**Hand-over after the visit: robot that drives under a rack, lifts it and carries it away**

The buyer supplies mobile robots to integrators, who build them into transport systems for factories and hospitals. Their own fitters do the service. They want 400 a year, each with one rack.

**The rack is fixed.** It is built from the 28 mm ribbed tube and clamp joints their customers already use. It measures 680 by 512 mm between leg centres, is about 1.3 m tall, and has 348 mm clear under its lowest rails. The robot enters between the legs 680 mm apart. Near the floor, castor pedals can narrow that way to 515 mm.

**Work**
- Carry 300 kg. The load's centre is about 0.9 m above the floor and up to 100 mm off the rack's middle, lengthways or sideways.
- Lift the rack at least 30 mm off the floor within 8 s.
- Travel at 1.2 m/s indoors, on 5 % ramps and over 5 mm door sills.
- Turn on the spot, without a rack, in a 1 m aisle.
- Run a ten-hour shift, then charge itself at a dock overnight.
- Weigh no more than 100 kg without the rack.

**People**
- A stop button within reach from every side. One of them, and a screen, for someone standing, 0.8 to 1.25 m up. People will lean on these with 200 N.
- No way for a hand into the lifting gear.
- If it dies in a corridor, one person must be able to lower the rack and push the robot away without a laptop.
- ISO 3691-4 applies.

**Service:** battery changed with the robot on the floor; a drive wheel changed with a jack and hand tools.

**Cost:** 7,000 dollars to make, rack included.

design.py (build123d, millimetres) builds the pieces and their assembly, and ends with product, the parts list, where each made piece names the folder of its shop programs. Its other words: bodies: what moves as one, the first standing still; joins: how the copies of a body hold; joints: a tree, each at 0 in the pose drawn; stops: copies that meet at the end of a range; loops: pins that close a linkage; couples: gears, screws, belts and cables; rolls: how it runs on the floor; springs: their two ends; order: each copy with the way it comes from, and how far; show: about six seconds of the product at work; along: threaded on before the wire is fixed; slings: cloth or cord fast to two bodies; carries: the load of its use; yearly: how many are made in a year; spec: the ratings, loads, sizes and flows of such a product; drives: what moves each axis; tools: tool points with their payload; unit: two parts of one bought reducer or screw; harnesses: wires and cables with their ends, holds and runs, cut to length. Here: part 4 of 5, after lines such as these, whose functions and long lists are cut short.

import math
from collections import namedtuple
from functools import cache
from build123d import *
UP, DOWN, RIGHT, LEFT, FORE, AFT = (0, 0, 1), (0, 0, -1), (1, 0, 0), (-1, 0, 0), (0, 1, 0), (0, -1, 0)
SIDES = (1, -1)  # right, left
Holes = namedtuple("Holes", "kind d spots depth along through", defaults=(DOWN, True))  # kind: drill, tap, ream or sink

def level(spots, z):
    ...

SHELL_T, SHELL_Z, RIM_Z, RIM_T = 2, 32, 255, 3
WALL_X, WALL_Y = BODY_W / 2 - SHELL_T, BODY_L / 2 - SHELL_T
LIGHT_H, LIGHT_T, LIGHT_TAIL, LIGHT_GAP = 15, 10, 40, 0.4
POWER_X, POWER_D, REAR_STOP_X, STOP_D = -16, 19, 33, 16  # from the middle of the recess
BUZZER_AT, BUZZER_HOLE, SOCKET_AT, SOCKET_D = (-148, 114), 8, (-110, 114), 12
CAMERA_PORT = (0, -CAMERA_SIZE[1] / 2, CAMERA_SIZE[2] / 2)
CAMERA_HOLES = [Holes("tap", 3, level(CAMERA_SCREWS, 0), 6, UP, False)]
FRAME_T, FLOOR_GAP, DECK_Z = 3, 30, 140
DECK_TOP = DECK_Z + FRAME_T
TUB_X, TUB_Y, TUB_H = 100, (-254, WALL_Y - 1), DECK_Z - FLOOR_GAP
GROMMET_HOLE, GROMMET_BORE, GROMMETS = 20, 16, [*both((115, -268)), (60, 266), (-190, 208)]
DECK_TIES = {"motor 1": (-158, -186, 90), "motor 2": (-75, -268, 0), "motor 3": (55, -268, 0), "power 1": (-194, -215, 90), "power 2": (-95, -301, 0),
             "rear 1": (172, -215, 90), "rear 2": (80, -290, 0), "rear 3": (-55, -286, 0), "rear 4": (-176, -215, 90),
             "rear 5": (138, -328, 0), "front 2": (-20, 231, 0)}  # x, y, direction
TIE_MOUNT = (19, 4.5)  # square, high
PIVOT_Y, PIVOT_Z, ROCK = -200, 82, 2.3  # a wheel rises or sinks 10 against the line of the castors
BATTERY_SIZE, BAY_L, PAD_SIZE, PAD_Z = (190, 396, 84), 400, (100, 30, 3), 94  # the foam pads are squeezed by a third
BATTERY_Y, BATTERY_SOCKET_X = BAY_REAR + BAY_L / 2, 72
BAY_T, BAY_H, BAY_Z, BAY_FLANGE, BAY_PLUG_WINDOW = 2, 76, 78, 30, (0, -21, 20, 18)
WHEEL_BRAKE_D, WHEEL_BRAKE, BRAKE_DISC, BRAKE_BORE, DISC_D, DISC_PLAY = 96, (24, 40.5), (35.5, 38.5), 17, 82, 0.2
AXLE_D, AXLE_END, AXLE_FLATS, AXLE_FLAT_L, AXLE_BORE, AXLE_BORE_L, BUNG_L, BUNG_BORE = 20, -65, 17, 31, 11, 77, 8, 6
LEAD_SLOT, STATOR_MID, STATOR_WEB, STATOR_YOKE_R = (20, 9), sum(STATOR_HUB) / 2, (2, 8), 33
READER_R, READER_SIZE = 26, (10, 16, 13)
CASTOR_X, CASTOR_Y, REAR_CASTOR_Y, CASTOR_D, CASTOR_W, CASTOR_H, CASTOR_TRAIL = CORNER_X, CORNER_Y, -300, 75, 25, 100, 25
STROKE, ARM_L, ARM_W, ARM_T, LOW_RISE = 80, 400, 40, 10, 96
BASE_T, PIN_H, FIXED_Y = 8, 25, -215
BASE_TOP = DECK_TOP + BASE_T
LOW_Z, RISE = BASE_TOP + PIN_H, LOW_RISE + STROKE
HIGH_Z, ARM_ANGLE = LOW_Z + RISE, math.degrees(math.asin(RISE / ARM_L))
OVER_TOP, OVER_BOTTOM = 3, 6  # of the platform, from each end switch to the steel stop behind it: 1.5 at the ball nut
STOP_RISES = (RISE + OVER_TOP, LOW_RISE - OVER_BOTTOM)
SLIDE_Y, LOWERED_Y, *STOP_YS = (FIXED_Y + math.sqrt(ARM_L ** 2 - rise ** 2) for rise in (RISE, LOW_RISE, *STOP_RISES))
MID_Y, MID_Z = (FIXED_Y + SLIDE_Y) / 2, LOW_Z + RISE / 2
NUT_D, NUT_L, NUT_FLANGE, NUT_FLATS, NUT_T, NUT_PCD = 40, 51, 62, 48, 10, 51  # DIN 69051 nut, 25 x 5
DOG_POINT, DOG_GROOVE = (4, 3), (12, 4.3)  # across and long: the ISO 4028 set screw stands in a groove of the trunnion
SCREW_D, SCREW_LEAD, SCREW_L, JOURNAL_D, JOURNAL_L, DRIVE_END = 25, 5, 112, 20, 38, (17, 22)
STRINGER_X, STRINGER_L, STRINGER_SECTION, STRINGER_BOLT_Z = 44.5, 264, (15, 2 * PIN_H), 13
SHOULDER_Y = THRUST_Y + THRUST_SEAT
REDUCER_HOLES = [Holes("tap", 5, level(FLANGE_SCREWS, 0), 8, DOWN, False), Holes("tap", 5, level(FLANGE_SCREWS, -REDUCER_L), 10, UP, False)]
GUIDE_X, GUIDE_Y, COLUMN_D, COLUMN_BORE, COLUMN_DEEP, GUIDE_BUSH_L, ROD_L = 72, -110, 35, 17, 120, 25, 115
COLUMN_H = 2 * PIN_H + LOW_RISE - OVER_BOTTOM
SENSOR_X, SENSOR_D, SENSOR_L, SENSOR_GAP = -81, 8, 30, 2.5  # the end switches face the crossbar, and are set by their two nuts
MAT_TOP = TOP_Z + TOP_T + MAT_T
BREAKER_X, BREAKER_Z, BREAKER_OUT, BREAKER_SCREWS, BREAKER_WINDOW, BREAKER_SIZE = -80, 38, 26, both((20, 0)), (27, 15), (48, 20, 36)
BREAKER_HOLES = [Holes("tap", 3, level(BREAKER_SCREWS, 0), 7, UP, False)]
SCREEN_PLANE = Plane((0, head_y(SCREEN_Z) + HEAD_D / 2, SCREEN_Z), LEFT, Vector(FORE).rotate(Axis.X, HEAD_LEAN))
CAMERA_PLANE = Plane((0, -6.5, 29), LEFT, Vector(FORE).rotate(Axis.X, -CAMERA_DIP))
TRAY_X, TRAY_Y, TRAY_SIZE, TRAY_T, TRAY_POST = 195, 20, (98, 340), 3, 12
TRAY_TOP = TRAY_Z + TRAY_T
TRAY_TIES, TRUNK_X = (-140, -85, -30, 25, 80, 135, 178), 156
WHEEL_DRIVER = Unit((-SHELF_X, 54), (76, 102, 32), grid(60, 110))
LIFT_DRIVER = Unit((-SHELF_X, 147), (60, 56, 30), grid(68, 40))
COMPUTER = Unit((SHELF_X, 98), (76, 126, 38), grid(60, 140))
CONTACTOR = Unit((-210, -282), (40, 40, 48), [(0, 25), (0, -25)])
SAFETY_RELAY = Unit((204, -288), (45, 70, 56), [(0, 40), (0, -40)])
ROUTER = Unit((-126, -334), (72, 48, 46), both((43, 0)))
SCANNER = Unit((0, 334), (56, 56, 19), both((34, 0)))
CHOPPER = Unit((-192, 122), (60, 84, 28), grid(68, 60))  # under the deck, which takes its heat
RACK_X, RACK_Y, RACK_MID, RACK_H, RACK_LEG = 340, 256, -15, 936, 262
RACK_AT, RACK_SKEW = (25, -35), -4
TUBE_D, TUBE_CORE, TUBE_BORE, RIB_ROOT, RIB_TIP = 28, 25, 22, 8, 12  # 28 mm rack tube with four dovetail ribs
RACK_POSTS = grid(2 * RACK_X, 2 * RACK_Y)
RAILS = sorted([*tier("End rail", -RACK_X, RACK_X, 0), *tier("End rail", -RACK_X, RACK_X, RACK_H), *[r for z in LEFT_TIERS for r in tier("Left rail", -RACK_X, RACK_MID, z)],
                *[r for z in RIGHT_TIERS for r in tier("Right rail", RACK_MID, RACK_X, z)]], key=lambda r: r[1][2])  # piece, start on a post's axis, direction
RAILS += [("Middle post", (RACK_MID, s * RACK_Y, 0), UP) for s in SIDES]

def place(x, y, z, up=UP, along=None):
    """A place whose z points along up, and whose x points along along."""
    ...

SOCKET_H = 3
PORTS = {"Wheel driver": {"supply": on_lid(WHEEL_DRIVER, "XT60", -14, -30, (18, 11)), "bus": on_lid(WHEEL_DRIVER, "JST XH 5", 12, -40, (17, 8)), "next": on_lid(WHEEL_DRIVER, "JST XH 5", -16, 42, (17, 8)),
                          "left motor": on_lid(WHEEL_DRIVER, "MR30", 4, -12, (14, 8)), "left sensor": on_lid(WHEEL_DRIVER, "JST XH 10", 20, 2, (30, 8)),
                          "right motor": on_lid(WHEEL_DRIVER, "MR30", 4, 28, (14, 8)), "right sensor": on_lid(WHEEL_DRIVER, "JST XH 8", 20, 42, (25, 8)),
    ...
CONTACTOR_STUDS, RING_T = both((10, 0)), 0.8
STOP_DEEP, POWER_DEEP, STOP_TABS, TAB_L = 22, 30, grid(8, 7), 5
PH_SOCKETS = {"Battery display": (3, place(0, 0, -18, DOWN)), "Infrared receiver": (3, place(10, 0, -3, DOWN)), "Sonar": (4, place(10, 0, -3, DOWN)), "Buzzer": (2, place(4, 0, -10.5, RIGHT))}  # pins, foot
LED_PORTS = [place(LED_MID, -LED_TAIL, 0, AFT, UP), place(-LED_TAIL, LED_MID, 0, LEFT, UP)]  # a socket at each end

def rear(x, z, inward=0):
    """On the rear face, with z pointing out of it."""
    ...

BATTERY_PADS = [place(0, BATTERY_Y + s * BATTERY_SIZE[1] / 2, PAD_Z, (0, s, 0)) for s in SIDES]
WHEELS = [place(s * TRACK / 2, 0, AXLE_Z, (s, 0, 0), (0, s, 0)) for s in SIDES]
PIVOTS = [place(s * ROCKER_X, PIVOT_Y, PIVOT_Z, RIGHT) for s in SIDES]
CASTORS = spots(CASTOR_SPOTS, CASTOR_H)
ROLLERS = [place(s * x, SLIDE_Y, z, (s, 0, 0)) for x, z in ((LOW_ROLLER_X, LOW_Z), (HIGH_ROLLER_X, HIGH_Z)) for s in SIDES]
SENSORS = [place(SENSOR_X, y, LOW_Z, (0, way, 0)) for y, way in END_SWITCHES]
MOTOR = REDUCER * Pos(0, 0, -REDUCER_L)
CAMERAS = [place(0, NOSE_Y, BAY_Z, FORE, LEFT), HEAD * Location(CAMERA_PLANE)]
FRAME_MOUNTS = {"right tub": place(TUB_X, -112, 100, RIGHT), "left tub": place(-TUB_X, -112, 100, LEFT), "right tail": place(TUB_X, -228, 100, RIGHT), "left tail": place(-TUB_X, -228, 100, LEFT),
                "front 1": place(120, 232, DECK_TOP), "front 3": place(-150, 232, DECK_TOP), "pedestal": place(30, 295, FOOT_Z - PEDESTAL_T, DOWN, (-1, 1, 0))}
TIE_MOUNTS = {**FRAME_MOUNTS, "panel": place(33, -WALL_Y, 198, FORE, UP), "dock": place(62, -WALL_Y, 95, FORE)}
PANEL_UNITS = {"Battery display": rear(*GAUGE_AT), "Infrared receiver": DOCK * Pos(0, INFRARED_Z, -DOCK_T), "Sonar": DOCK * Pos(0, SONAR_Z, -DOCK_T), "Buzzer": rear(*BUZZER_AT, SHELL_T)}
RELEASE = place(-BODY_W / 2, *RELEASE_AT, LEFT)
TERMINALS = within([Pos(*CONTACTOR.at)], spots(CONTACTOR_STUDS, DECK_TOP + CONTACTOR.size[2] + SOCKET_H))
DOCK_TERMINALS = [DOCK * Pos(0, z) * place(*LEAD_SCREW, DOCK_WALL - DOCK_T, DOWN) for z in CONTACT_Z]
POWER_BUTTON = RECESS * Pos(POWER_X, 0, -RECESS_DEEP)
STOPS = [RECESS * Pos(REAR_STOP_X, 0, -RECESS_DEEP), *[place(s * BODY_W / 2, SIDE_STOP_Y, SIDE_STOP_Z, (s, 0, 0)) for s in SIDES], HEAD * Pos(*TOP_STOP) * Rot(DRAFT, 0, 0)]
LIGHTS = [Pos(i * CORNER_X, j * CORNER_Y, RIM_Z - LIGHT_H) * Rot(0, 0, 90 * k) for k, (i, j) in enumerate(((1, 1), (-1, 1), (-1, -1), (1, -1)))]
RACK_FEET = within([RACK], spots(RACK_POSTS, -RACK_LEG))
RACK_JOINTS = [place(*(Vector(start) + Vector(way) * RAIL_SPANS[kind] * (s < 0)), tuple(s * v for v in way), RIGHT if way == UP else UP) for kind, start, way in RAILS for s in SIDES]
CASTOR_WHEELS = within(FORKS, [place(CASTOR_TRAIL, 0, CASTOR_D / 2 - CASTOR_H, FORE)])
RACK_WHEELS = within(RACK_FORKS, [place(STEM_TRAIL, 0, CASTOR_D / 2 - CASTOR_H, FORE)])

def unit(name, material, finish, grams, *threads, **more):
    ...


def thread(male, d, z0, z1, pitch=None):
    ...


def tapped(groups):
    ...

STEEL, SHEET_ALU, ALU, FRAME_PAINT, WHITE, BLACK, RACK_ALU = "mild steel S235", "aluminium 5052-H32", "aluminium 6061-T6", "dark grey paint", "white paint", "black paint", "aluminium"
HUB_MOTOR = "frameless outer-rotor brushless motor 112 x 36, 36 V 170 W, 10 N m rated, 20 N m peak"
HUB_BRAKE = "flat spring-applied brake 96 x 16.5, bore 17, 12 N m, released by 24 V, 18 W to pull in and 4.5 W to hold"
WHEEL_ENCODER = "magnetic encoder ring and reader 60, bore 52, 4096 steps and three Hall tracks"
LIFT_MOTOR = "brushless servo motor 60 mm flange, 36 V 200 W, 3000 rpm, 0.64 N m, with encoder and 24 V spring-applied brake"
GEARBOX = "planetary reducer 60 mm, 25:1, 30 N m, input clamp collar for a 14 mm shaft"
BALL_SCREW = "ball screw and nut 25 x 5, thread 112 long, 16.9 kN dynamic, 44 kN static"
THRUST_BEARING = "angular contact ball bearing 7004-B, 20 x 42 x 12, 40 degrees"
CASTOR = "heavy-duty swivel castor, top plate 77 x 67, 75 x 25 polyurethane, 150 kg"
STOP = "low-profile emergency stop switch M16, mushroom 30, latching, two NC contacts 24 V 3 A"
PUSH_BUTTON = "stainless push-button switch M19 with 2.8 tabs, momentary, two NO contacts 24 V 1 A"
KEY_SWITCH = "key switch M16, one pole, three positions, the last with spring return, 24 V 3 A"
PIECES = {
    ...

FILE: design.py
    **{name: unit("shaft circlip DIN 471 16 x 1, groove 15.2 x 1.1", "spring steel", "blackened spring steel", 0.8, flexible=True) for name in ("Rocker circlip", "Clevis circlip", "Shaft circlip")},
    "Tray post": unit("hexagon standoff M4 x 12, male-female, 7 across flats, brass", "brass", "brass", 4, thread(True, 4, 0, -6), thread(False, 4, TRAY_POST, TRAY_POST - 7)),
    "Trunnion screw": unit("set screw with dog point ISO 4028 M6 x 10", "steel", "blackened steel", 1.3, thread(True, 6, 0, DOG_POINT[1] - 10)),
    "Cuff spacer": unit("round spacer 12 x 4.3 x 28, aluminium", "aluminium", "aluminium", 7.5),
    "Grommet": unit("nylon snap bushing for a 20 mm hole, bore 16, panels to 3 mm", "PA6", "black plastic", 1, flexible=True),
    "Battery pad": unit("self-adhesive EPDM foam pad 100 x 30 x 3", "foam", "black rubber", 1.3),
    "Tie mount": unit("self-adhesive cable tie mount 19 x 19", "PA6", "white plastic", 1),
    "Lead bung": unit("slit rubber cable seal 12 x 6 x 8", "rubber", "black rubber", 1),
    "Foot bung": unit("slit rubber cable seal 24 x 8 x 10", "rubber", "black rubber", 4),
    "Buffer": unit("rubber buffer 20 x 25 M6, stud 8 mm", "rubber", "black rubber", 16, thread(True, 6, 0, -8)),
    "Stator key": unit("parallel key DIN 6885 A 5 x 5 x 16", "steel", "bright steel", 3),
    "Brake key": unit("parallel key DIN 6885 A 5 x 5 x 12", "steel", "bright steel", 2),
    "Rocker bush": unit("flanged composite bush 16 x 18 x 17, flange 24", "steel, bronze and PTFE", "bronze", 8),
    "Arm bush": unit("wrapped composite bush 16 x 18 x 10", "steel, bronze and PTFE", "bronze", 4),
    "Guide bush": unit("wrapped composite bush 16 x 18 x 25", "steel, bronze and PTFE", "bronze", 10),
    "Thrust washer": unit("bronze thrust washer 16 x 26 x 1.5", "bronze", "bronze", 4),
    "Needle bearing": unit("drawn cup needle bearing HK1612, 16 x 22 x 12", "bearing steel", "bright steel", 12),
    "Hub seal": unit("rotary shaft seal 20 x 35 x 7, type A, nbr", "rubber", "black rubber", 10),
    "Wheel stator": unit(HUB_MOTOR, "electrical steel", "copper", 1450),
    "Wheel rotor": unit(HUB_MOTOR, "steel", "grey steel", 520),
    "Wheel brake": unit(HUB_BRAKE, "steel", "zinc steel", 680),
    "Brake disc": unit(HUB_BRAKE, "steel", "grey steel", 60),
    "Encoder reader": unit(WHEEL_ENCODER, "PA6", "black plastic", 5),
    "Encoder ring": unit(WHEEL_ENCODER, "steel", "blackened steel", 25),
    "Castor plate": unit(CASTOR, "zinc steel", "zinc steel", 170),
    "Castor fork": unit(CASTOR, "zinc steel", "zinc steel", 170),
    "Castor wheel": unit(CASTOR, "polyurethane", "dark grey plastic", 150),
    "Ball screw": unit(BALL_SCREW, "bearing steel", "bright steel", 540, thread(True, SCREW_D, 0, SCREW_L, SCREW_LEAD), thread(True, JOURNAL_D, -JOURNAL_L, -22, 1)),
    "Ball nut": unit(BALL_SCREW, "bearing steel", "grey steel", 380, thread(False, SCREW_D, NUT_T - NUT_L, NUT_T, SCREW_LEAD)),
    "Thrust bearing inner": unit(THRUST_BEARING, "bearing steel", "bright steel", 22),
    "Thrust bearing outer": unit(THRUST_BEARING, "bearing steel", "bright steel", 46),
    "Lock nut": unit("self-locking slotted shaft nut KM4, M20 x 1", "steel", "blackened steel", 19, thread(False, JOURNAL_D, 0, 6, 1)),
    "Coupling": unit("backlash-free jaw coupling 40 x 50 with clamp hubs, bores 14 and 17, 21 N m", "aluminium", "aluminium", 130),
    "Reducer": unit(GEARBOX, "steel", "grey steel", 750, *tapped(REDUCER_HOLES)),
    "Reducer output": unit(GEARBOX, "steel", "bright steel", 350),
    "Reducer input": unit(GEARBOX, "steel", "bright steel", 70),
    "Lift stator": unit(LIFT_MOTOR, "aluminium", BLACK, 600),
    "Lift rotor": unit(LIFT_MOTOR, "steel", "bright steel", 350),
    "Lift brake": unit(LIFT_MOTOR, "steel", BLACK, 380),
    "Lift encoder": unit(LIFT_MOTOR, "PA6", "black plastic", 60),
    "End switch": unit("inductive proximity switch M8 x 1, 30 long, 3 mm, 24 V PNP, normally closed", "brass", "nickel", 10, thread(True, SENSOR_D, -SENSOR_L / 2, SENSOR_L / 2, 1)),
    "Sensor nut": unit("hex lock nut M8x1, 13 across flats, 3 high", "brass", "nickel", 2, thread(False, SENSOR_D, 0, 3, 1)),
    "Battery": unit("LiFePO4 battery pack 38.4 V 25 Ah with coulomb-counting management board, serial output, thermistor and 20 A fuse", "aluminium", "#2a4f8f paint", 9000),
    "Main switch": unit("rocker circuit breaker 16 A 65 V DC, main switch", "PA6", "black plastic", 60, *tapped(BREAKER_HOLES)),
    "Contactor": unit("sealed DC contactor 50 A 80 V, 24 V 3 W coil, mirror contact", "PA6", "black plastic", 130, *[{**stud, "male": True} for stud in tapped([Holes("tap", 4, level(CONTACTOR_STUDS, CONTACTOR.size[2] + SOCKET_H), 7, UP)])]),
    "Safety relay": unit("configurable safety relay 24 V 3 W with two-axis speed monitor, for a two-channel stop, two 8k2 edges and a scanner; monitored reset and feedback, "
                         "four field-set outputs, one instant output, two delayed 4 A contacts in series", "PA6", "yellow plastic", 220),
    "Wheel driver": unit("two-channel hub servo driver 24-48 V, 2 x 15 A peak, CAN, logic supply, quick-stop input, encoder feed-through, separately fed 24 V 2 A brake output", "aluminium", BLACK, 350),
    "Lift driver": unit("servo driver 24-48 V, 6 A peak, CAN, logic supply, quick-stop and limit inputs, separately fed 24 V brake output", "aluminium", BLACK, 160),
    "Brake chopper": unit("self-powered shunt regulator set to 48 V, with 3.3 ohm resistor and leads, 1000 J a stop", "aluminium", "aluminium", 260),
    "Computer": unit("fanless navigation computer 24 V 28 W, CAN, 2 x Ethernet, 3 x USB", "aluminium", "dark grey paint", 500),
    "Router": unit("Wi-Fi and 4G router 12 V 4 W with two aerials", "aluminium", "black plastic", 220),
    "Laser scanner": unit("single-plane laser scanner 270 degrees, 25 m, 24 V 3 W, four switched field sets, two protective-field outputs", "PC", "black plastic", 130),
    "Depth camera": unit("USB depth camera 90 x 25 x 25, 79 x 63 degrees, 5 V 2 W", "aluminium", "black plastic", 75, *tapped(CAMERA_HOLES)),
    "Touch screen": unit("7 inch USB-C touch screen, 5 V 4 W", "glass", "#141c28 plastic", 230),
    "Speaker": unit("loudspeaker 40 x 40, 8 ohm, 3 W", "steel", "black plastic", 40),
    "Buzzer": unit("buzzer 17 x 8, 12 V 30 mA", "ABS", "black plastic", 3),
    "Battery display": unit("snap-in battery display 54 x 33, 5 V 20 mA, serial", "ABS", "black plastic", 22),
    "Infrared receiver": unit("infrared docking receiver 5 V 5 mA", "PC", "dark grey plastic", 6),
    "Sonar": unit("ultrasonic range sensor 5 V 15 mA", "ABS", "black plastic", 10),
    "LED strip": unit("LED strip 10 x 170, RGB, 12 V 1.5 W, self-adhesive", "silicone", "white plastic", 7),
    "Bumper strip": unit("rubber safety edge 20 x 8 x 164 with switch strip and 8k2 end resistor, self-adhesive", "rubber EPDM", "black rubber", 30),
    "Charging socket": unit("front-mounted charging socket M12 x 1, two poles, 60 V 5 A", "zinc", "nickel", 6, thread(True, SOCKET_D, 0, -12, 1)),
    "Socket nut": unit("hex lock nut M12x1, 15 across flats, 2.5 high", "brass", "nickel", 2, thread(False, SOCKET_D, 0, 2.5, 1)),
    "Power switch": unit(PUSH_BUTTON, "stainless steel 304", "stainless steel", 22, thread(True, POWER_D, 0, -16, 1)),
    "Power button": unit(PUSH_BUTTON, "stainless steel 304", "stainless steel", 4),
    "Power switch nut": unit("hex lock nut M19x1, 22 across flats, 2.5 high", "brass", "nickel", 3, thread(False, POWER_D, 0, 2.5, 1)),
    "Stop switch": unit(STOP, "PA6", "black plastic", 10, thread(True, STOP_D, 0, -11, 1)),
    "Stop button": unit(STOP, "PA6", "red plastic", 6),
    "Release switch": unit(KEY_SWITCH, "zinc", "nickel", 18, thread(True, STOP_D, 0, -11, 1)),
    "Release barrel": unit(KEY_SWITCH, "zinc", "nickel", 6),
    **{name: unit("hex lock nut M16x1, 19 across flats, 2.5 high", "brass", "nickel", 2, thread(False, STOP_D, 0, 2.5, 1)) for name in ("Stop nut", "Release switch nut")},
}


# Bodies and joins

def some(name, first, last=None):
    """some("Pin", 3) is Pin-1 to Pin-3; some("Pin", 3, 4) is Pin-3 and Pin-4."""
    return [f"{name}-{k}" for k in (range(first, last + 1) if last else range(1, first + 1))]


def share(name, count, k):
    """The k-th set of count copies."""
    return some(name, (k - 1) * count + 1, k * count)


def nth(k, *names):
    return [f"{name}-{k}" for name in names]


def pairs(firsts, seconds, how):
    """Joins equal shares of the first copies to each of the second."""
    return [[a, seconds[k * len(seconds) // len(firsts)], how] for k, a in enumerate(firsts)]


HANDS = {1: "right", 2: "left"}
CORNERS = {1: "rear right", 2: "rear left", 3: "front right", 4: "front left"}
STOP_PLACES = {1: "rear", 2: "right", 3: "left", 4: "top"}
RAIL_NAMES = [f"{kind}-{sum(r[0] == kind for r in RAILS[:k + 1])}" for k, (kind, _, _) in enumerate(RAILS)]


def gripped(at):
    """The post or rail on whose axis a rack joint lies."""
    x, y, z = (round(v) for v in at.position)
    if (x, y) in RACK_POSTS:
        return f"Post-{RACK_POSTS.index((x, y)) + 1}"
    return f"End rail-{1 + (y < 0) + 2 * (z > 0)}" if z in (0, RACK_H) else f"Middle post-{1 + (y < 0)}"


BODIES = {
    "chassis": ["Tub-1"],
    **{f"{hand} rocker": [*nth(k, "Rocker", "Axle", "Lead bung", "Stator key", "Wheel stator", "Brake key", "Wheel brake", "Encoder reader", "Cover bearing inner", "Hub bearing inner", "Axle clamp", "Clamp cap", "Pivot block", "Spring cup", "Castor plate"),
                          *share("Clamp screw", 2, k), *share("Block screw", 4, k), *share("Rocker bush", 2, k), *share("Buffer", 2, k), *share("Castor screw", 4, k)] for k, hand in HANDS.items()},
    **{f"{hand} wheel": [*nth(k, "Hub", "Hub cover", "Tyre", "Wheel rotor", "Brake disc", "Encoder ring", "Cover bearing outer", "Hub bearing outer", "Hub seal"), *share("Hub screw", 6, k)] for k, hand in HANDS.items()},
    **{f"{corner} fork": nth(k, "Castor fork") for k, corner in CORNERS.items()},
    **{f"{corner} castor": nth(k, "Castor wheel") for k, corner in CORNERS.items()},
    # the bellows' lower cuff stays on the rim
    "platform": ["Platform-1", "Mat-1", "Bellows-1", *some("Long rib", 2), *some("Cross rib", 2), *some("Platform screw", 4), *some("Nut strip", 4), *some("Upper cuff screw", 12), *some("Guide rod", 2),
                 "Lift top-1", *some("Upper screw", 12), *some("Rod screw", 2), *some("Clevis", 3, 4), *some("Clevis pin", 3, 4), *some("Clevis circlip", 5, 8), *some("Track", 3, 4)],
    "outer arms": [*some("Arm", 2), "Outer tie-1", *some("Arm bush", 6), "Centre shaft-1", "Roller shaft-1", *some("Shaft circlip", 3, 6), *some("Thrust washer", 5, 8)],
    "inner arms": [*some("Arm", 3, 4), "Inner tie-1", *some("Arm bush", 7, 12)],
    "crossbar": ["Crossbar-1", "Ball nut-1", *some("Flange screw", 6), *some("Trunnion", 2), *some("Trunnion screw", 2), *some("Shaft circlip", 2), *some("Thrust washer", 4)],
    **{f"roller {k}": nth(k, "Roller", "Needle bearing") for k in range(1, 5)},
    "lift screw": ["Ball screw-1", *some("Thrust bearing inner", 2), "Lock nut-1", "Coupling-1", "Reducer output-1"],
    "lift rotor": ["Lift rotor-1", "Reducer input-1"],
    "rack": [*some("Post", 4), *RAIL_NAMES, *some("Rack joint", len(RACK_JOINTS)), *some("Post cap", 4), *some("Castor insert", 4), *some("Rack castor head", 4)],
    **{f"rack {part} {k}": nth(k, f"Rack castor {part}") for part in ("fork", "wheel") for k in CORNERS},
    **{f"{where} stop": nth(k, "Stop button") for k, where in STOP_PLACES.items()},
    "power button": ["Power button-1"],
    "release key": ["Release barrel-1"],
}

JOINS = [
    *pairs(["Deck-1", "Cross member-1", *some("Castor seat", 2), *some("Gusset", 4)], ["Tub-1"], "weld"),  # MIG, in a jig
    *pairs(some("Gusset", 4), some("Castor seat", 2), "weld"), ["Scanner lid-1", "Baffle-1", "weld"], *pairs([*some("Pivot lug", 4), *some("Gusset", 4), *some("Spring seat", 2), "Cross member-1", "Pedestal-1", "Baffle-1"], ["Deck-1"], "weld"),
    *pairs(some("Arm", 4), ["Outer tie-1", "Inner tie-1"], "weld"), *pairs([*some("Long rib", 2), *some("Cross rib", 2)], ["Platform-1"], "weld"),
    *pairs([*some("Seam strip", 4), "Breaker bracket-1"], ["Rear shell-1"], "weld"), *pairs(some("Cleat", 2), ["Rim-1"], "weld"), *pairs(some("Cleat", 3, 16), ["Front shell-1"], "weld"),  # spot welds
    *pairs([*some("Base nut", 20), *some("Deck nut", 12)], ["Deck-1"], "press"), *pairs(some("Battery pad", 2), ["Battery-1"], "glue"),
    *pairs(some("Pedestal nut", 4), ["Pedestal-1"], "press"), *pairs(some("Bay nut", 8), some("Bay wall", 2), "press"), *pairs(some("Cleat nut", 12), some("Cleat", 12), "press"),
    *pairs(some("Seam nut", 4), some("Seam strip", 4), "press"), *pairs(some("Rim nut", 2), ["Rim-1"], "press"), *pairs([*some("Recess stud", 4), *some("Dock stud", 4), *some("Hatch nut", 2)], ["Rear shell-1"], "press"),
    *pairs(some("Board standoff", 12), ["Data tray-1", "Power tray-1"], "press"), *pairs(some("Grommet", len(GROMMETS)), ["Deck-1"], "snap"),
    *[[f"{a}-{k}", f"{b}-{k}", how] for k in HANDS for a, b, how in (
        ("Wheel stator", "Axle", "press"), ("Wheel brake", "Axle", "press"), ("Lead bung", "Axle", "press"), ("Encoder reader", "Wheel stator", "glue"),
        ("Cover bearing outer", "Hub cover", "press"), ("Hub bearing outer", "Hub", "press"), ("Hub seal", "Hub cover", "press"), ("Encoder ring", "Hub cover", "glue"),
        ("Wheel rotor", "Hub", "glue"), ("Tyre", "Hub", "overmould"), ("Guide bush", "Guide column", "press"))],
    *pairs(some("Rocker bush", 4), some("Pivot block", 2), "press"), *pairs(some("Arm bush", 12), some("Arm", 4), "press"), *pairs(some("Needle bearing", 4), some("Roller", 4), "press"),
    ["Foot bung-1", "Mast foot-1", "press"], *pairs(some("Dowel", 2), ["Thrust block-1"], "press"), *pairs(["Ball screw-1", "Reducer output-1"], ["Coupling-1"], "clamp"), ["Reducer input-1", "Lift rotor-1", "clamp"],
    *pairs(some("Light guide", 4), ["Rim-1"], "glue"), *pairs(some("LED strip", 4), some("Light guide", 4), "glue"), *pairs(some("Bumper strip", 2), ["Front shell-1"], "glue"),
    *pairs(["Infrared receiver-1", "Sonar-1"], ["Dock block-1"], "glue"), ["Buzzer-1", "Rear shell-1", "glue"], ["Battery display-1", "Rear shell-1", "snap"],
    *pairs(some("Tie mount", 9), [*["Tub-1"] * 4, "Deck-1", "Deck-1", "Pedestal-1", "Rear shell-1", "Rear shell-1"], "glue"), ["Touch screen-1", "Head front-1", "glue"], ["Mat-1", "Platform-1", "glue"],
    *pairs(some("Nut strip", 4), ["Bellows-1"], "glue"),  # bonded under the upper cuff, which they make a stiff frame
    *pairs(some("Rack joint", len(RACK_JOINTS)), RAIL_NAMES, "clamp"), *pairs(some("Rack joint", len(RACK_JOINTS)), [gripped(p) for p in RACK_JOINTS], "clamp"),
    *pairs(some("Post cap", 4), some("Post", 4), "press"), *pairs(some("Castor insert", 4), some("Post", 4), "press"),
]


def hinge(name, on, at, axis=RIGHT, **more):
    return {"name": name, "type": "hinge", "on": on, "moves": name, "at": at, "axis": axis, **more}


def axis_of(at, sign=1):
    return at.z_axis.direction * sign


def button(name, at, travel):
    return {"name": name, "type": "slide", "on": "chassis", "moves": name, "at": at.position, "axis": axis_of(at, -1), "range": [0, travel]}


SWING = [math.degrees(math.asin(rise / ARM_L)) - ARM_ANGLE for rise in STOP_RISES]
SET_DOWN = MAT_TOP + TUBE_D / 2 - RACK_LEG - CASTOR_H  # the lift sinks so far until the rack stands on the floor
JOINTS = [
    *[hinge(f"{hand} rocker", "chassis", PIVOTS[k - 1].position, range=[-ROCK, ROCK], holds_by="load") for k, hand in HANDS.items()],
    *[hinge(f"{hand} wheel", f"{hand} rocker", WHEELS[k - 1].position, LEFT) for k, hand in HANDS.items()],
    *[hinge(f"{corner} fork", f"{HANDS[k]} rocker" if k in HANDS else "chassis", CASTORS[k - 1].position, UP) for k, corner in CORNERS.items()],
    *[hinge(f"{corner} castor", f"{corner} fork", CASTOR_WHEELS[k - 1].position, LEFT) for k, corner in CORNERS.items()],
    {"name": "lift", "type": "slide", "on": "chassis", "moves": "platform", "at": [GUIDE_X, GUIDE_Y, BASE_TOP + COLUMN_H], "axis": UP, "range": [-STROKE - OVER_BOTTOM, OVER_TOP]},
    hinge("outer arms", "chassis", [0, FIXED_Y, LOW_Z], range=SWING[::-1]),
    hinge("inner arms", "outer arms", [0, MID_Y, MID_Z], range=[-2 * a for a in SWING]),
    {"name": "crossbar", "type": "slide", "on": "chassis", "moves": "crossbar", "at": [0, SLIDE_Y, LOW_Z], "axis": FORE, "range": [y - SLIDE_Y for y in STOP_YS]},
    *[hinge(f"roller {k}", "crossbar" if k < 3 else "outer arms", ROLLERS[k - 1].position) for k in range(1, 5)],
    hinge("lift screw", "chassis", [0, SHOULDER_Y, LOW_Z], FORE),
    hinge("lift rotor", "chassis", MOTOR.position, FORE),
    {"name": "rack", "type": "slide", "on": "platform", "moves": "rack", "at": [*RACK_AT, MAT_TOP], "axis": UP, "range": [0, STROKE + OVER_BOTTOM - SET_DOWN], "loose": True},  # it only rests on the mat, or on the floor
    *[hinge(f"rack fork {k}", "rack", RACK_FEET[k - 1].position, UP, slack=True) for k in CORNERS],  # lifted, a swivel hangs free until it meets the robot
    *[hinge(f"rack wheel {k}", f"rack fork {k}", RACK_WHEELS[k - 1].position, axis_of(RACK_WHEELS[k - 1])) for k in CORNERS],
    *[button(f"{where} stop", STOPS[k - 1], 3.5) for k, where in STOP_PLACES.items()],  # each latches, and a twist frees it
    button("power button", POWER_BUTTON, 2.4),
    hinge("release key", "chassis", RELEASE.position, axis_of(RELEASE), range=[-45, 45]),  # push, run, lower
]


# Order of assembly

def put(names, way=UP, travel=40, **more):
    return {"put": [names] if isinstance(names, str) else names, "from": way, "travel": travel, **more}


def led(name, *path):
    return {"put": [name], "path": path}


def group(name, first, *steps):
    return {"group": name, "steps": [{"put": [first] if isinstance(first, str) else first}, *steps]}


def from_sides(names, travel=30, sign=1):
    """Odd copies come from the right and even ones from the left."""
    return [put(names[k::2], (sign * s, 0, 0), travel) for k, s in enumerate(SIDES)]


def frame_steps():
    return [{"put": ["Tub-1"]}, put("Cross member-1"), *from_sides(some("Castor seat", 2)), put(some("Gusset", 4)),
            group("deck", "Deck-1", put(some("Spring seat", 2), DOWN), put([*some("Base nut", 20), *some("Deck nut", 12)], DOWN)), put("@deck"), put(some("Pivot lug", 4), DOWN, 120),
            put("Pedestal-1"), group("baffle", "Baffle-1", put("Scanner lid-1")), put("@baffle", FORE, 160), put(some("Pedestal nut", 4), DOWN, 10), put(some("Grommet", len(GROMMETS))),
            *[put(f"Tie mount-{k}", axis_of(at), 12) for k, at in enumerate(FRAME_MOUNTS.values(), 1)],
            *[group(f"bay wall {k}", f"Bay wall-{k}", *from_sides(share("Bay nut", 4, k), 10, -1), *more) for k, more in (
                (1, []), (2, [put(["Depth camera-1", "Speaker-1"], FORE), put(some("Lower camera screw", 2), AFT), put(some("Speaker screw", 2), FORE)]))],
            put("@bay wall 1", FORE, 200), put("@bay wall 2", FORE, 80), *from_sides(some("Bay screw", 8)), put("Brake chopper-1", DOWN, 120), put(some("Chopper screw", 4), DOWN)]


def castor(k):
    return [put(nth(k, "Castor plate", "Castor fork", "Castor wheel"), DOWN, 100), put(share("Castor screw", 4, k), DOWN, 100)]


def drive_steps(k):
    out, inward, hand = (SIDES[k - 1], 0, 0), (-SIDES[k - 1], 0, 0), HANDS[k]
    return [group(f"{hand} hub", f"Hub-{k}", put(f"Tyre-{k}", out, 70), put(f"Wheel rotor-{k}", inward, 60), put(nth(k, "Hub bearing inner", "Hub bearing outer"), inward, 60)),
            group(f"{hand} cover", f"Hub cover-{k}", put(nth(k, "Cover bearing inner", "Cover bearing outer"), out), put(f"Encoder ring-{k}", out), put(f"Hub seal-{k}", inward)),
            group(f"{hand} motor", f"Axle-{k}", put(f"Stator key-{k}", DOWN), put(f"Wheel stator-{k}", out, 70), put(f"Encoder reader-{k}", inward, 80),
                  put(f"Brake key-{k}", DOWN, 8), put(nth(k, "Wheel brake", "Brake disc"), out), put(f"@{hand} hub", out, 80),
                  put(f"@{hand} cover", inward, 70), put([*share("Hub screw", 6, k), f"Lead bung-{k}"], inward, 60)),
            group(f"{hand} pivot", f"Pivot block-{k}", *from_sides(share("Rocker bush", 2, k))),
            group(f"{hand} drive", f"Rocker-{k}", put(f"@{hand} pivot", DOWN), put(share("Block screw", 4, k)), put(f"Axle clamp-{k}", DOWN), put(f"@{hand} motor", DOWN, 100),
                  put(f"Clamp cap-{k}", DOWN, 80), put(share("Clamp screw", 2, k), DOWN, 100), *castor(k), put(share("Buffer", 2, k)), put(f"Spring cup-{k}", UP, 60), put(f"Rocker spring-{k}", UP, 60)),
            put(f"@{hand} drive", DOWN, 130), put(f"Rocker pin-{k}", out, 140), *from_sides(share("Rocker circlip", 2, k), 10)]

def lift_steps():
    return [group("outer frame", "Outer tie-1", *from_sides(some("Arm", 2)), put(some("Arm bush", 6), RIGHT, 20)),
            group("crossbar", "Crossbar-1", put(["Ball nut-1", "Ball screw-1"], FORE, 150), put(some("Flange screw", 6), FORE, 80),
                  group("thrust block", "Thrust block-1", put(nth(1, "Thrust bearing inner", "Thrust bearing outer"), AFT), put(nth(2, "Thrust bearing inner", "Thrust bearing outer"), AFT),
                        put(some("Dowel", 2), DOWN), put(some("Stringer", 2), AFT), put(some("Stringer bolt", 4), FORE, 60)),
                  put("@thrust block", AFT, 80), *[put(names, AFT, STRINGER_L + 20) for names in ("Lock nut-1", "Bearing retainer-1", some("Retainer screw", 4), "Coupling-1")]),
            group("lift drive", "Motor bracket-1", put(["Reducer-1", "Reducer output-1", "Reducer input-1"], AFT, 50), put(some("Reducer screw", 4), FORE, 50),
                  put(["Lift stator-1", "Lift rotor-1", "Lift brake-1", "Lift encoder-1"], AFT), put(some("Motor screw", 4), AFT, 140), put("@crossbar", FORE, STRINGER_L), *from_sides(some("Bracket screw", 4))),
            group("inner frame", "Inner tie-1", *from_sides(some("Arm", 3, 4)), put(some("Arm bush", 7, 12), RIGHT, 20)),
            *[group(f"end switch {k}", f"Sensor angle-{k}", put(f"End switch-{k}", axis_of(at, -1)), put(f"Sensor nut-{2 * k - 1}", axis_of(at)), put(f"Sensor nut-{2 * k}", axis_of(at, -1)))
              for k, at in enumerate(SENSORS, 1)],
            group("lift", "Lift base-1", put("@end switch 1"), put("@end switch 2"), put(some("End switch screw", 4)), put("@lift drive"), put(some("Guide column", 2), UP, 80), put(some("Guide bush", 2)),
                  put(some("Heavy screw", 6), DOWN), put("@inner frame", UP, 200), put(some("Thrust washer", 2), UP, 220),
                  *from_sides(some("Trunnion", 2), 80), put(some("Trunnion screw", 2)), *from_sides(some("Thrust washer", 3, 4)),
                  put("@outer frame", UP, 260), put(some("Thrust washer", 5, 6), UP, 140), put("Centre shaft-1", RIGHT, 300), put("Roller shaft-1", RIGHT, 300), *from_sides(some("Thrust washer", 7, 8)),
                  *[step for k in range(1, 5) for step in (group(f"roller {k}", f"Roller-{k}", put(f"Needle bearing-{k}", RIGHT)), put(f"@roller {k}", axis_of(ROLLERS[k - 1])))],
                  *from_sides(some("Shaft circlip", 6)), *from_sides(some("Track", 4), 40), put(some("Clevis", 4), AFT, 70), *from_sides(some("Clevis pin", 4), 70),
                  *from_sides(some("Clevis circlip", 8), 10), put(some("Lower screw", 12), DOWN),
                  group("lift top", "Lift top-1", put(some("Guide rod", 2), DOWN), put(some("Rod screw", 2))), put("@lift top", UP, 130), put(some("Upper screw", 12))),
            put("@lift", UP, 120), put([*some("Base screw", 12), *some("Stringer screw", 8)], UP, 260)]


def electronics_steps():
    return [put(some("Tray post", 8)),
            group("data tray", "Data tray-1", put(some("Board standoff", 6), DOWN), put(["Control board-1", "Computer-1"]), put([*some("Board screw", 6), *some("Shelf unit screw", 4)])),
            group("power tray", "Power tray-1", put(some("Board standoff", 7, 12), DOWN), put(["Power board-1", "Wheel driver-1", "Lift driver-1"]), put([*some("Board screw", 7, 12), *some("Shelf unit screw", 5, 12)])),
            put("@data tray", UP, 240), put("@power tray", UP, 240), put(some("Tray screw", 8))]


def stop_steps(k):
    return [put(nth(k, "Stop switch", "Stop button"), axis_of(STOPS[k - 1]), 50), put(f"Stop nut-{k}", axis_of(STOPS[k - 1], -1), 26)]


def shell_steps():
    return [put(["Contactor-1", "Safety relay-1", "Router-1"], UP, 250), put("Laser scanner-1", FORE, 80), put(some("Deck unit screw", 7, 8), UP, 60), put(some("Deck unit screw", 6), UP, 250),
            group("front shell", "Front shell-1", put(some("Cleat", 3, 16), UP, 130), put(some("Cleat nut", 3, 12), DOWN, 10), *stop_steps(2), *stop_steps(3),
                  put(["Release switch-1", "Release barrel-1"], LEFT), put("Release switch nut-1", RIGHT)),
            put("@front shell", UP, 360), put(some("Bumper strip", 2), FORE), put(some("Cleat screw", 4)), put(some("Terminal nut", 2), UP, 250)]


def rear_steps():
    """The battery goes in first. The rear shell is wired on the bench, and its two plugs are mated while it stands a hand's width off."""
    return [group("battery", "Battery-1", *[put(f"Battery pad-{k}", axis_of(at)) for k, at in enumerate(BATTERY_PADS, 1)]),
            put("@battery", AFT, 600), led("Battery retainer-1", [0, 0, FRAME_T + 0.2], [0, -180, 0]), put(some("Battery screw", 2), AFT, 180),
            group("dock block", "Dock block-1", put(some("Charging contact", 2), AFT), put([*some("Contact screw", 4), "Infrared receiver-1", "Sonar-1"], FORE)),
            group("switch panel", "Switch recess-1", put(["Power switch-1", "Power button-1"], AFT, 50), put("Power switch nut-1", FORE), *stop_steps(1)),
            group("rear shell", "Rear shell-1", put([*some("Seam strip", 4), "Breaker bracket-1"], FORE, 140),
                  put(some("Seam nut", 2), LEFT, 10), put(some("Seam nut", 3, 4), RIGHT, 10), put([*some("Recess stud", 4), *some("Dock stud", 4)], AFT), put(some("Hatch nut", 2), FORE),
                  put("@dock block", FORE), put("@switch panel", FORE), put([*some("Recess nut", 4), *some("Dock nut", 4), "Buzzer-1", *some("Tie mount", 8, 9)], FORE),
                  put(["Battery display-1", "Charging socket-1"], AFT), put("Socket nut-1", FORE), led("Main switch-1", [0, 0, 12], [0, 60, 0]), put(some("Breaker screw", 2), DOWN),
                  put(some("Terminal screw", 2), FORE), put("Hatch-1", AFT), put(some("Hatch screw", 2), AFT)),
            put("@rear shell", AFT, 190), put(some("Seam screw", 2), RIGHT), put(some("Seam screw", 3, 4), LEFT)]


def mast_steps():
    return [group("mast", "Mast-1", put("Mast foot-1", DOWN), put(some("Mast bolt", 4), DOWN), put(some("Head stay", 2), UP, 80), *from_sides(some("Stay screw", 4)), put("Foot bung-1", DOWN)),
            put("@mast", UP, 160), put(some("Foot screw", 4)),
            group("head back", "Head back-1", *stop_steps(4)), put("@head back", AFT, 60),
            group("camera", "Camera bracket-1", put("Depth camera-2", CAMERA_PLANE.z_dir), put(some("Upper camera screw", 2), -CAMERA_PLANE.z_dir)),
            led("@camera", [0, 10, 0], [0, 0, 30], [0, 60, 0]), put(some("Camera bracket screw", 2), FORE),
            group("head front", "Head front-1", put("Touch screen-1", SCREEN_PLANE.z_dir)), put("@head front", FORE, 120), put(some("Head screw", 4), FORE, 100)]


def top_steps():
    inward = [(-30 * i, -30 * j, 0) for j in (-1, 1) for i in SIDES]
    return [group("rim", "Rim-1", put(some("Cleat", 2), DOWN), put([*some("Cleat nut", 2), *some("Rim nut", 2), *some("Light guide", 4)], DOWN), put(some("LED strip", 4), DOWN)),
            led("@rim", [0, 0, 160], [0, -60, 0]), put(some("Rim screw", 2)),
            group("bellows", "Bellows-1", *[led(f"{name}-{k + 1}", [0, 0, rise], move, [0, 0, 120]) for name, rise in (("Clamp strip", 30), ("Nut strip", -30)) for k, move in enumerate(inward)]),
            put("@bellows", UP, 140), *[led(f"Cuff spacer-{k}", [0, 0, 40], inward[(k - 1) // 3], [0, 0, 120]) for k in range(1, 13)], put(some("Lower cuff screw", 12), UP, 140),
            group("platform", "Platform-1", put(some("Long rib", 2), DOWN), put(some("Cross rib", 2), DOWN)),
            put("@platform"), put([*some("Platform screw", 4), *some("Upper cuff screw", 12)]), put("Mat-1")]


def rack_steps():
    """Each rail takes its two joints, and slides down the ribs of the posts."""
    def turned(way):
        return Vector(way).rotate(Axis.Z, RACK_SKEW)

    steps, middle = [], 2 * len(RAILS) - 3
    for k, ((kind, (_, y, z), way), name) in enumerate(zip(RAILS[:-2], RAIL_NAMES)):
        tee = [put(f"Rack joint-{middle + 2 * (y < 0) + (z > 0)}", turned(LEFT), RACK_X)] if kind == "End rail" else []
        steps += [group(name.lower(), name, *tee, put(f"Rack joint-{2 * k + 1}", -turned(way)), put(f"Rack joint-{2 * k + 2}", turned(way))), put(f"@{name.lower()}", UP, RACK_H + 60 - z)]
        if name == "End rail-2":
            steps.append(put(some("Middle post", 2)))
    return [group("rack", some("Post", 4), put(some("Castor insert", 4), DOWN), *steps, put(some("Post cap", 4)),
                  *[put(nth(k, "Rack castor head", "Rack castor fork", "Rack castor wheel"), DOWN) for k in CORNERS]),
            led("@rack", [0, 0, 10], [0, -760, 0])]


ORDER = [*frame_steps(), *drive_steps(1), *drive_steps(2), *castor(3), *castor(4), *lift_steps(), *electronics_steps(), *shell_steps(), *mast_steps(), *top_steps(), *rear_steps(), *rack_steps()]


# Wiring
# Rails   VBAT    38.4 V, 14 A   battery with its 20 A fuse, through the 16 A main switch, damped by 100 uF and clamped by a TVS; charged with 5 A from the dock contacts or the socket, each behind an ideal diode
#         VMOT    38.4 V, 12 A   VBAT behind the contactor, precharged; fused at 15 A for the wheel driver and 7.5 A for the lift driver; the chopper burns what braking lifts over 48 V (Chopper)
#         VAUX    38.4 V, 0.2 A  VBAT, fused at 2 A: the drivers' logic
#         VBRAKE  24 V, 2 A      power board, with a converter and fuses of its own, always on: through the key switch to the three brakes and the contactor coil (Release)
#         +24V    1.5 A          power board: computer (with screen, cameras and speaker), scanner, safety relay
#         +12V    0.9 A          power board: router, lights, buzzer
#         +5V     0.2 A          power board, always on: controller, display, docking sensors; the power button wakes VAUX, +24V and +12V
# Drives  wheel motors with their Hall sensors and encoders: wheel driver; lift motor, encoder and end switches: lift driver (Motors, Right hub, Left hub, Limits)
#         both drivers hang on the CAN bus of the controller and the computer (Wheel bus, Lift bus, Rear loom, Computer link)
# Brakes  key at run: VBRAKE, key (ARMED), the safety relay's two delayed contacts (COIL), each driver's brake output (WHEEL_FREE, LIFT_FREE), a diode, the coils; without power all three are closed
#         key at push, or held at lower: ARMED is dead and the contactor open, and VBRAKE goes straight to the wheel brakes, or to the lift brake; the chopper limits the sinking speed
#         this needs no controller, computer, driver or relay, and with a flat pack the charging lead feeds it
# Stops   four two-channel buttons in series, both bumpers and the scanner's field: safety relay (Rear loom, Shell signals, Mast loom, Front loom)
#         its instant output RUN is wired to both drivers' quick stop; COIL drops the contactor and closes the brakes at standstill, at once if the wheels don't slow, and after 1.5 s at the latest
#         after a button or bumper it restarts only by the power button (REARM), and only if the contactor has opened (MIRROR); RUN then precharges for 0.3 s before COIL
# Fields  the relay reads both wheel encoders, and picks the scanner's field by speed and direction: SET1 to 1.2 m/s, 3 m long; SET2 to 0.7 m/s, 1.4 m; SET3 to 0.3 m/s, 0.5 m
#         SET4, close round the body, holds when it stands, turns on the spot or backs, at 0.3 m/s at most; so it can always turn or back away from a wall
# Sensors scanner and cameras: computer (Front loom, Mast loom); the battery's charge count, infrared receiver and sonar: control board (Rear loom, Shell signals)
LINK_PINS = ["ARMED", "+24V", "+12V", "+5V", "GND", "GND", "COIL", "MIRROR", "RUN", "WAKE", "VSENSE", "DOCKED", "CANH", "CANL"]
LIGHT_PINS = ["+12V", "RED_R", "GREEN_R", "BLUE_R", "+12V", "RED_L", "GREEN_L", "BLUE_L"]
BUS_PINS, FEEDBACK = ["CANH", "CANL", "GND", "RUN", "VAUX"], ["5V", "0V", "HU", "HV", "HW", "A", "B", "SCREEN"]
SPEED_PINS, SET_PINS = ["RA", "RB", "LA", "LB", "0V", "SCREEN"], ["SET1", "SET2", "SET3", "SET4"]
POWER_PINS = {"J1": ["GND", "VBAT"], "J2": ["VMOT", "VBAT"], "J3": ["DOCK", "GND", "PLUG", "GND"], "J4": ["GND", "WHEELS"], "J5": ["GND", "LIFT"], "J6": BUS_PINS, "J7": LINK_PINS,
              "J8": ["COIL", "GND", "+24V", "MIRROR"], "J9": [*["WHEEL_BRAKE", "GND"] * 2, "LIFT_BRAKE", "GND", "COIL", "WHEEL_FREE", "COIL", "LIFT_FREE"],
              "J10": ["VBRAKE", "ARMED", "WHEEL_BRAKE", "LIFT_BRAKE"]}
CONTROL_PINS = {"J1": LINK_PINS, "J2": ["ARMED", "COIL", "+24V", "GND", "A0", "A4", "B0", "B4", "MIRROR", "RUN", "REARM", "FIELD2", "FIELD1", "EDGE_R", "EDGE_0", "EDGE_L"],
                "J3": ["+5V", "GND", "DISPLAY", "+5V", "GND", "IR", "+5V", "GND", "TRIG", "ECHO", "+12V", "BUZZ", "BUTTON", "GND", "BMS", "GND"],
                "J4": ["A0", "A3", "B0", "B3", "+24V", "REARM"], "J5": ["A3", "A4", "B3", "B4", "GND"],
                "J6": LIGHT_PINS, "J7": ["+24V", "FIELD2", "GND", "FIELD1", *SET_PINS, "EDGE_R", "EDGE_0", "EDGE_L", "EDGE_0"],
                "J8": ["+24V", "+24V", "GND", "GND", "CANH", "CANL"], "J9": ["+12V", "GND"], "J10": [*LIGHT_PINS, "GND"], "J11": SET_PINS}
SHELL_PINS = ["A1", "A2", "B1", "B2", *CONTROL_PINS["J3"][:14], *CONTROL_PINS["J4"][4:]]

COLOURS = {"GND": "black", "0V": "black", "+24V": "brown", "+12V": "yellow", "+5V": "red", "5V": "red", "CANH": "white", "CANL": "blue"}
SIGNAL_COLOURS = ["green", "grey", "orange", "violet", "white", "blue"]
UNITS = {"Wheel driver": (WHEEL_DRIVER, TRAY_TOP), "Lift driver": (LIFT_DRIVER, TRAY_TOP), "Computer": (COMPUTER, TRAY_TOP), "Safety relay": (SAFETY_RELAY, DECK_TOP),
         "Router": (ROUTER, DECK_TOP), "Laser scanner": (SCANNER, DECK_TOP)}
LABELLED, THREADED = {"keyed": "by label and by the length of its branch"}, {"fitted_in_place": True}


def header(board, ref, **more):
    return {"board": f"{board} board-1", "ref": ref, **more}


def end(copy, by, at, out, **more):
    return {"on": copy, "by": by, "at": at, "out": out, **more}


def end_at(copy, by, frame, **more):
    return end(copy, by, frame.position, axis_of(frame), row=frame.x_axis.direction, **more)


def port(name, key, **more):
    (case, z), socket = UNITS[name], PORTS[name][key]
    frame = Pos(*case.at, z) * place(*socket.at, socket.out) * Pos(0, 0, SOCKET_H) * Rot(0, 0, 90 * (socket.size[1] > socket.size[0]))
    return end_at(f"{name}-1", socket.plug, frame, **more)


def tab_ends(copy, frame, deep=STOP_DEEP):
    tabs = {str(n): (frame * Pos(*p, -deep - TAB_L)).position for n, p in enumerate(STOP_TABS, 1)}
    return end_at(copy, "spade 2.8", frame * place(0, 0, -deep - TAB_L, DOWN), pins=tabs)


def stop_tabs(k):
    return tab_ends(f"Stop switch-{k}", STOPS[k - 1])


def ph_plug(name, **more):
    pins, foot = PH_SOCKETS[name]
    return end_at(f"{name}-1", f"JST PH {pins}", PANEL_UNITS[name] * foot * Pos(0, 0, SOCKET_H), **more)


def pack_plug(by, side, **more):
    return end("Battery-1", by, [side * BATTERY_SOCKET_X, BATTERY_Y - BATTERY_SIZE[1] / 2, BAY_Z], AFT, row=RIGHT, after="Battery screw-1", **more)


def light_plug(k):
    return end_at(f"LED strip-{k}", "JST PH 4", LIGHTS[k - 1] * Pos(0, 0, LIGHT_H / 2) * LED_PORTS[1 - k % 2])


def camera_plug(k, **more):
    return end_at(f"Depth camera-{k}", "USB-C", CAMERAS[k - 1] * place(*CAMERA_PORT, AFT), **more)


def deck_tie(name, d):
    x, y, turn = DECK_TIES[name]
    return {name: {"tie": "Deck-1", "at": [x, y, DECK_TOP + d / 2], "along": FORE if turn else RIGHT}}


def mount_tie(name, d, **more):
    at = TIE_MOUNTS[name] * Pos(0, 0, TIE_MOUNT[1] + d / 2)
    return {name: {"tie": f"Tie mount-{list(TIE_MOUNTS).index(name) + 1}", "at": at.position, "along": at.x_axis.direction, **more}}


def tray_tie(side, k, d):
    return {f"tray {k}": {"tie": "Data tray-1" if side > 0 else "Power tray-1", "at": [side * TRUNK_X, TRAY_TIES[k - 1], TRAY_TOP + d / 2], "along": FORE}}


def taped(copy, at, along):
    return {"by": "tape", "on": copy, "at": at, "along": along}


def fork(at, along):
    return {"at": at, "along": along}


def run(first, last, length, *points, **more):
    return {"via": [first, length, *points, last], **more}


def colour(net, k):
    return COLOURS.get(net, SIGNAL_COLOURS[k % len(SIGNAL_COLOURS)])


def leads(nets, source, target, amps=0.05, first=1, onto=1, size="AWG26"):
    """One wire a net, from the source's pins, first on, to the target's pins, onto on."""
    return [[net, f"{source}.{first + k}", f"{target}.{onto + k}", f"{size} {colour(net, k)}", amps] for k, net in enumerate(nets)]


def fan(ref, first, count, target, amps=0.05, **more):
    return leads(CONTROL_PINS[ref][first - 1:first - 1 + count], ref, target, amps, first, **more)


def chain(ref, stops, first=0):
    """Both channels through the stop buttons in turn."""
    wires = []
    for channel, pin in (("A", 1), ("B", 3)):
        pins = [f"{ref}.{pin}", *[f"{stop}.{pin + k}" for stop in stops for k in (0, 1)], f"{ref}.{pin + 1}"]
        wires += [[f"{channel}{first + k}", a, b, f"AWG22 {'orange' if pin == 1 else 'violet'}", 0.05] for k, (a, b) in enumerate(zip(pins[::2], pins[1::2]))]
    return wires


def pair(plus, source, target, size, amps):
    return [["GND", f"{source}.1", f"{target}.1", f"{size} black", amps], [plus, f"{source}.2", f"{target}.2", f"{size} red", amps]]


def phases(motor, source, target):
    return [[f"{motor} {phase}", f"{source}.{k}", f"{target}.{k}", f"AWG18 PTFE {shade}", 5.5] for k, (phase, shade) in enumerate(zip("UVW", ("yellow", "green", "blue")), 1)]


def screened(kind, d, nets, source, target, first=1, onto=1):
    return {"kind": kind, "d": d, "from": source, "to": target, "cores": [[net, str(first + k), str(onto + k), colour(net, k), 0.05] for k, net in enumerate(nets)]}


def feedback(source, target, **pins):
    """Hall and encoder lines lie beside the phases, and are screened; the screen has a pin of its own."""
    return screened("4x2x0.08 screened robot cable", 3.8, FEEDBACK, source, target, **pins)


def brake_leads(net, source, target, **pins):
    return leads([net, "GND"], source, target, 0.75, size="AWG24 PTFE", **pins)


def bus(name, source, target, length, *points):
    return {"name": name, "after": "Tray screw-1", "ends": {"in": source, "out": target}, "runs": [run("in", "out", length, *points, cover="twisted")], "wires": leads(BUS_PINS, "in", "out", 0.6, size="AWG24")}


def power_plug(out, mates):
    """The live side has the shrouded sockets."""
    return end("Deck-1", "Mega-Fit 2x3", [14, -292, DECK_Z - 9], out, row=FORE, mates=mates, after="Battery screw-1")


def signal_plug(out, mates):
    return end("Deck-1", "Micro-Fit 2x10", [92, -328, DECK_TOP + 7], out, row=FORE, mates=mates, after="Battery screw-1")


def charging_leads(*targets):
    return [[net, f"shell.{k}", target, f"AWG16 silicone {'black' if net == 'GND' else 'red'}", 5] for k, (net, target) in enumerate(zip(POWER_PINS["J3"], targets), 3)]


BATTERY_HARNESS = {
    "name": "Battery", "after": "Cleat screw-1",
    "ends": {"pack": pack_plug("XT60", 1), "J1": header("Power", "J1"), "J3": header("Power", "J3"), "shell": power_plug(LEFT, "Shell power.shell")},
    "holds": {"notch": fork([-30, -326, 130], UP), **deck_tie("power 2", 11), **deck_tie("power 1", 11)},
    "runs": [run("pack", "notch", 200, [58, -262, 76], [0, -304, 78], [-26, -324, 102], cover="braid"), run("shell", "notch", 85, [-18, -294, 122], [-28, -310, 108]),
             run("notch", "power 2", 95, [-38, -318, 152], [-64, -303, 152], cover="braid"), run("power 2", "power 1", 155, [-140, -296, 148], [-180, -262, 148], cover="braid"),
             run("power 1", "J1", 140, [-198, -175, 165], [-204, -152, 203], [-205, -135, 210]), run("power 1", "J3", 120, [-190, -175, 162], [-187, -150, 190], [-186, -134, 196])],
    "wires": [["PACK", "pack.2", "shell.1", "AWG12 silicone red", 14], ["VBAT", "shell.2", "J1.2", "AWG12 silicone red", 14], ["GND", "pack.1", "J1.1", "AWG12 silicone black", 14],
              *charging_leads("J3.1", "J3.2", "J3.3", "J3.4")]}

# The rear shell's own harnesses: each ends in a loop that lets the shell stand 100 off for plugging.
SHELL_POWER = {
    "name": "Shell power", "after": "Breaker screw-1",
    "ends": {"shell": power_plug(RIGHT, "Battery.shell"),
             **{name: end("Main switch-1", "spade 6.3", [BREAKER_X + s * 14, BREAKER_OUT - WALL_Y, BREAKER_Z + SHELL_T + BREAKER_SIZE[2] + 8], UP, row=RIGHT) for name, s in (("line", 1), ("load", -1))},
             **{name: end(f"Charging contact-{k}", "ring M3", DOCK_TERMINALS[k - 1].position, RIGHT, row=FORE) for k, name in enumerate(("plus", "minus"), 1)},
             "socket": end("Charging socket-1", "solder", rear(*SOCKET_AT, 16).position, FORE, row=RIGHT, pitch=5.4)},
    "holds": {**mount_tie("dock", 11), "branch": fork([-22, -342, 102], [-1, 0, 0.4])},
    "runs": [run("shell", "dock", 165, [86, -348, 98], [92, -322, 112], [76, -296, 126], cover="braid"),
             run("dock", "plus", 72, [28, -348, 103]), run("dock", "minus", 72, [28, -348, 87]), run("dock", "branch", 95, [25, -342, 95], cover="braid"),
             run("branch", "line", 68, [-52, -341, 118]), run("branch", "load", 100, [-52, -332, 118], [-82, -336, 119]), run("branch", "socket", 125, [-52, -326, 116], [-100, -326, 118], cover="twisted")],
    "wires": [["PACK", "shell.1", "line.1", "AWG12 silicone red", 14], ["VBAT", "shell.2", "load.1", "AWG12 silicone red", 14], *charging_leads("plus.1", "minus.1", "socket.1", "socket.2")]}

SHELL_SIGNALS = {
    "name": "Shell signals", "after": "Breaker screw-1",
    "ends": {"shell": signal_plug(LEFT, "Rear loom.shell"), "stop": stop_tabs(1), "button": tab_ends("Power switch-1", POWER_BUTTON, POWER_DEEP),
             "display": ph_plug("Battery display", **LABELLED), "infrared": ph_plug("Infrared receiver", **LABELLED), "sonar": ph_plug("Sonar"), "buzzer": ph_plug("Buzzer")},
    "holds": {**mount_tie("panel", 7), "notch": fork([36, -336, 150], UP), "wall": taped("Rear shell-1", [-72, 1.5 - WALL_Y, 128], RIGHT)},
    "runs": [run("shell", "panel", 225, [58, -324, 162], [25, -318, 192], [-8, -326, 212], [-2, -346, 236], [26, -358, 230], cover="braid"),
             run("panel", "stop", 205, [44, -354, 226], [92, -304, 212], [122, -280, 194], [139, -292, 180], cover="tape"), run("panel", "button", 170, [42, -350, 222], [56, -302, 208], [74, -278, 192], [90, -288, 180], cover="tape"),
             run("panel", "display", 90, [28, -338, 174], [10, -326, 168]), run("panel", "notch", 60), run("notch", "infrared", 65, [26, -324, 128]), run("notch", "sonar", 125, [34, -326, 90], [20, -322, 66]),
             run("notch", "wall", 140, [20, -320, 134], [-15, -340, 132], [-48, -358, 129]), run("wall", "buzzer", 74, [-106, -361, 127])],
    "wires": [*leads(SHELL_PINS[:4], "shell", "stop", size="AWG22"), *leads(SHELL_PINS[16:], "shell", "button", first=17, size="AWG22"),
              *[wire for name, first, count in (("display", 5, 3), ("infrared", 8, 3), ("sonar", 11, 4), ("buzzer", 15, 2)) for wire in leads(SHELL_PINS[first - 1:][:count], "shell", name, first=first)]]}

CONTACTOR_HARNESS = {
    "name": "Contactor", "after": "Cleat screw-1",
    "ends": {"J2": header("Power", "J2", keyed="female, where the battery inlet is male"), "J8": header("Power", "J8"),
             **{name: end("Contactor-1", "ring M4", stud.position, FORE, row=UP) for name, stud in zip(("line", "load"), TERMINALS)},
             "coil": end("Contactor-1", "lead", [CONTACTOR.at[0], CONTACTOR.at[1] + CONTACTOR.size[1] / 2, DECK_TOP + 40], FORE)},
    "holds": {"tie": fork([-222, -195, 200], FORE)},
    "runs": [run("J2", "tie", 85, [-223, -140, 209]), run("J8", "tie", 100, [-237, -130, 196], [-228, -165, 200]), run("tie", "line", 85), run("tie", "load", 80), run("tie", "coil", 75)],
    "wires": [["VBAT", "J2.2", "line.1", "AWG12 silicone red", 12], ["VMOT", "J2.1", "load.1", "AWG12 silicone orange", 12], *leads(POWER_PINS["J8"], "J8", "coil", 0.13, size="AWG24")]}

SUPPLY_HARNESSES = [
    {"name": "Wheel supply", "after": "Tray screw-1", "ends": {"J4": header("Power", "J4", **LABELLED), "driver": port("Wheel driver", "supply")},
     "runs": [run("J4", "driver", 90, [-219, -16, 218], [-217, 12, 226])], "wires": pair("WHEELS", "J4", "driver", "AWG14 silicone", 9)},
    {"name": "Lift supply", "after": "Tray screw-1", "ends": {"J5": header("Power", "J5", **LABELLED), "driver": port("Lift driver", "supply")},
     "holds": {"lid": taped("Wheel driver-1", [-234, 62, 192.5], FORE)},
     "runs": [run("J5", "lid", 100, [-232, -8, 204]), run("lid", "driver", 115, [-233, 110, 205], [-226, 140, 218])], "wires": pair("LIFT", "J5", "driver", "AWG18 silicone", 4.5)},
    {"name": "Chopper", "after": "Tray screw-1",
     "ends": {"driver": port("Wheel driver", "chopper", **LABELLED), "chopper": end("Brake chopper-1", "lead", [CHOPPER.at[0], CHOPPER.at[1] + CHOPPER.size[1] / 2, DECK_Z - 20], FORE)},
     "holds": {"end": taped("Lift driver-1", [-222, 177.8, 182], UP)},
     "runs": [run("driver", "end", 165, [-217, 84, 226], [-214, 130, 232], [-218, 172, 216]), run("end", "chopper", 130, [-214, 190, 164], [-194, 206, 155], [-190, 208, 140], [-191, 196, 122], cover="sleeve")],
     "wires": pair("WHEELS", "driver", "chopper", "AWG16 silicone", 3)},
    {"name": "Release", "after": "Cleat screw-1", "ends": {"J10": header("Power", "J10", **LABELLED), "key": tab_ends("Release switch-1", RELEASE)},
     "runs": [run("J10", "key", 115, [-232, -62, 202], [-202, -68, 214], [-192, -84, 213])], "wires": leads(POWER_PINS["J10"], "J10", "key", 2, size="AWG22")}]

BUS_HARNESSES = [bus("Wheel bus", header("Power", "J6"), port("Wheel driver", "bus"), 100, [-172, -42, 198], [-187, 2, 207]),
                 bus("Lift bus", port("Wheel driver", "next"), port("Lift driver", "bus"), 60, [-214, 114, 210])]


def hub_plug(k, out, mates, **more):
    return end("Tub-1", "Micro-Fit 2x7", [SIDES[k - 1] * (TUB_X + 8), -159, 100], out, row=UP, mates=mates, amps=8.5, **THREADED, **more)


def hub_harness(k):
    """The leads are drawn through the axle and soldered on before the hub is closed; they reach the tub in a loop, and their plug lies free below."""
    s, hand, wheel = SIDES[k - 1], HANDS[k], WHEELS[k - 1]

    def at(*point):
        return (wheel * Pos(*point)).position

    return {"name": f"{hand.title()} hub", "after": f"Wheel brake-{k}",
            "ends": {"stator": end(f"Wheel stator-{k}", "solder", at(0, STATOR_YOKE_R, -2), DOWN, row=FORE, pitch=2),
                     "reader": end(f"Encoder reader-{k}", "solder", at(READER_R, READER_SIZE[1] / 2, -4), UP, row=FORE, pitch=1),
                     "brake": end(f"Wheel brake-{k}", "lead", at(0, 24, WHEEL_BRAKE[0]), [-s, 0, 0], row=FORE, pitch=1.5),
                     "strip": {"by": "strip", "body": f"{hand} rocker", "at": at(0, 0, -26), "along": [s, 0, 0]}, "plug": hub_plug(k, FORE, f"Motors.{hand} hub", after=f"Rocker pin-{k}")},
            "holds": {"axle": {"by": f"Lead bung-{k}", "at": at(0, 0, AXLE_END + BUNG_L / 2), "along": RIGHT, "after": f"Lead bung-{k}"}, "slot": fork(at(0, 0, -12), [s, 0, 0]),
                      **mount_tie(f"{hand} tub", 7, after=f"Rocker pin-{k}")},
            "runs": [run("stator", "slot", 41, at(0, 12, -2), at(0, 3, -4)), run("reader", "slot", 65, at(18, 21, -4), at(4, 21, -3), at(1, 10, -2), at(0, 2, -5)),
                     run("brake", "slot", 55, at(0, 20, 13), at(0, 9, 11), at(0, 1, 5)), run("slot", "strip", 14), run("strip", "axle", 35),
                     run("axle", f"{hand} tub", 142, [s * 110, -22, 70], [s * 107, -62, 82], cover="sleeve"), run(f"{hand} tub", "plug", 38)],
            "wires": [*phases(hand, "plug", "stator"), *leads(FEEDBACK[:-1], "strip", "reader", size="AWG28 PTFE"), *brake_leads("WHEEL_BRAKE", "plug", "brake", first=12)],  # the reader carries the Hall sensors too
            "cables": [feedback("plug", "strip", first=4)]}


MOTOR_HARNESS = {
    "name": "Motors", "after": "Tray screw-1",
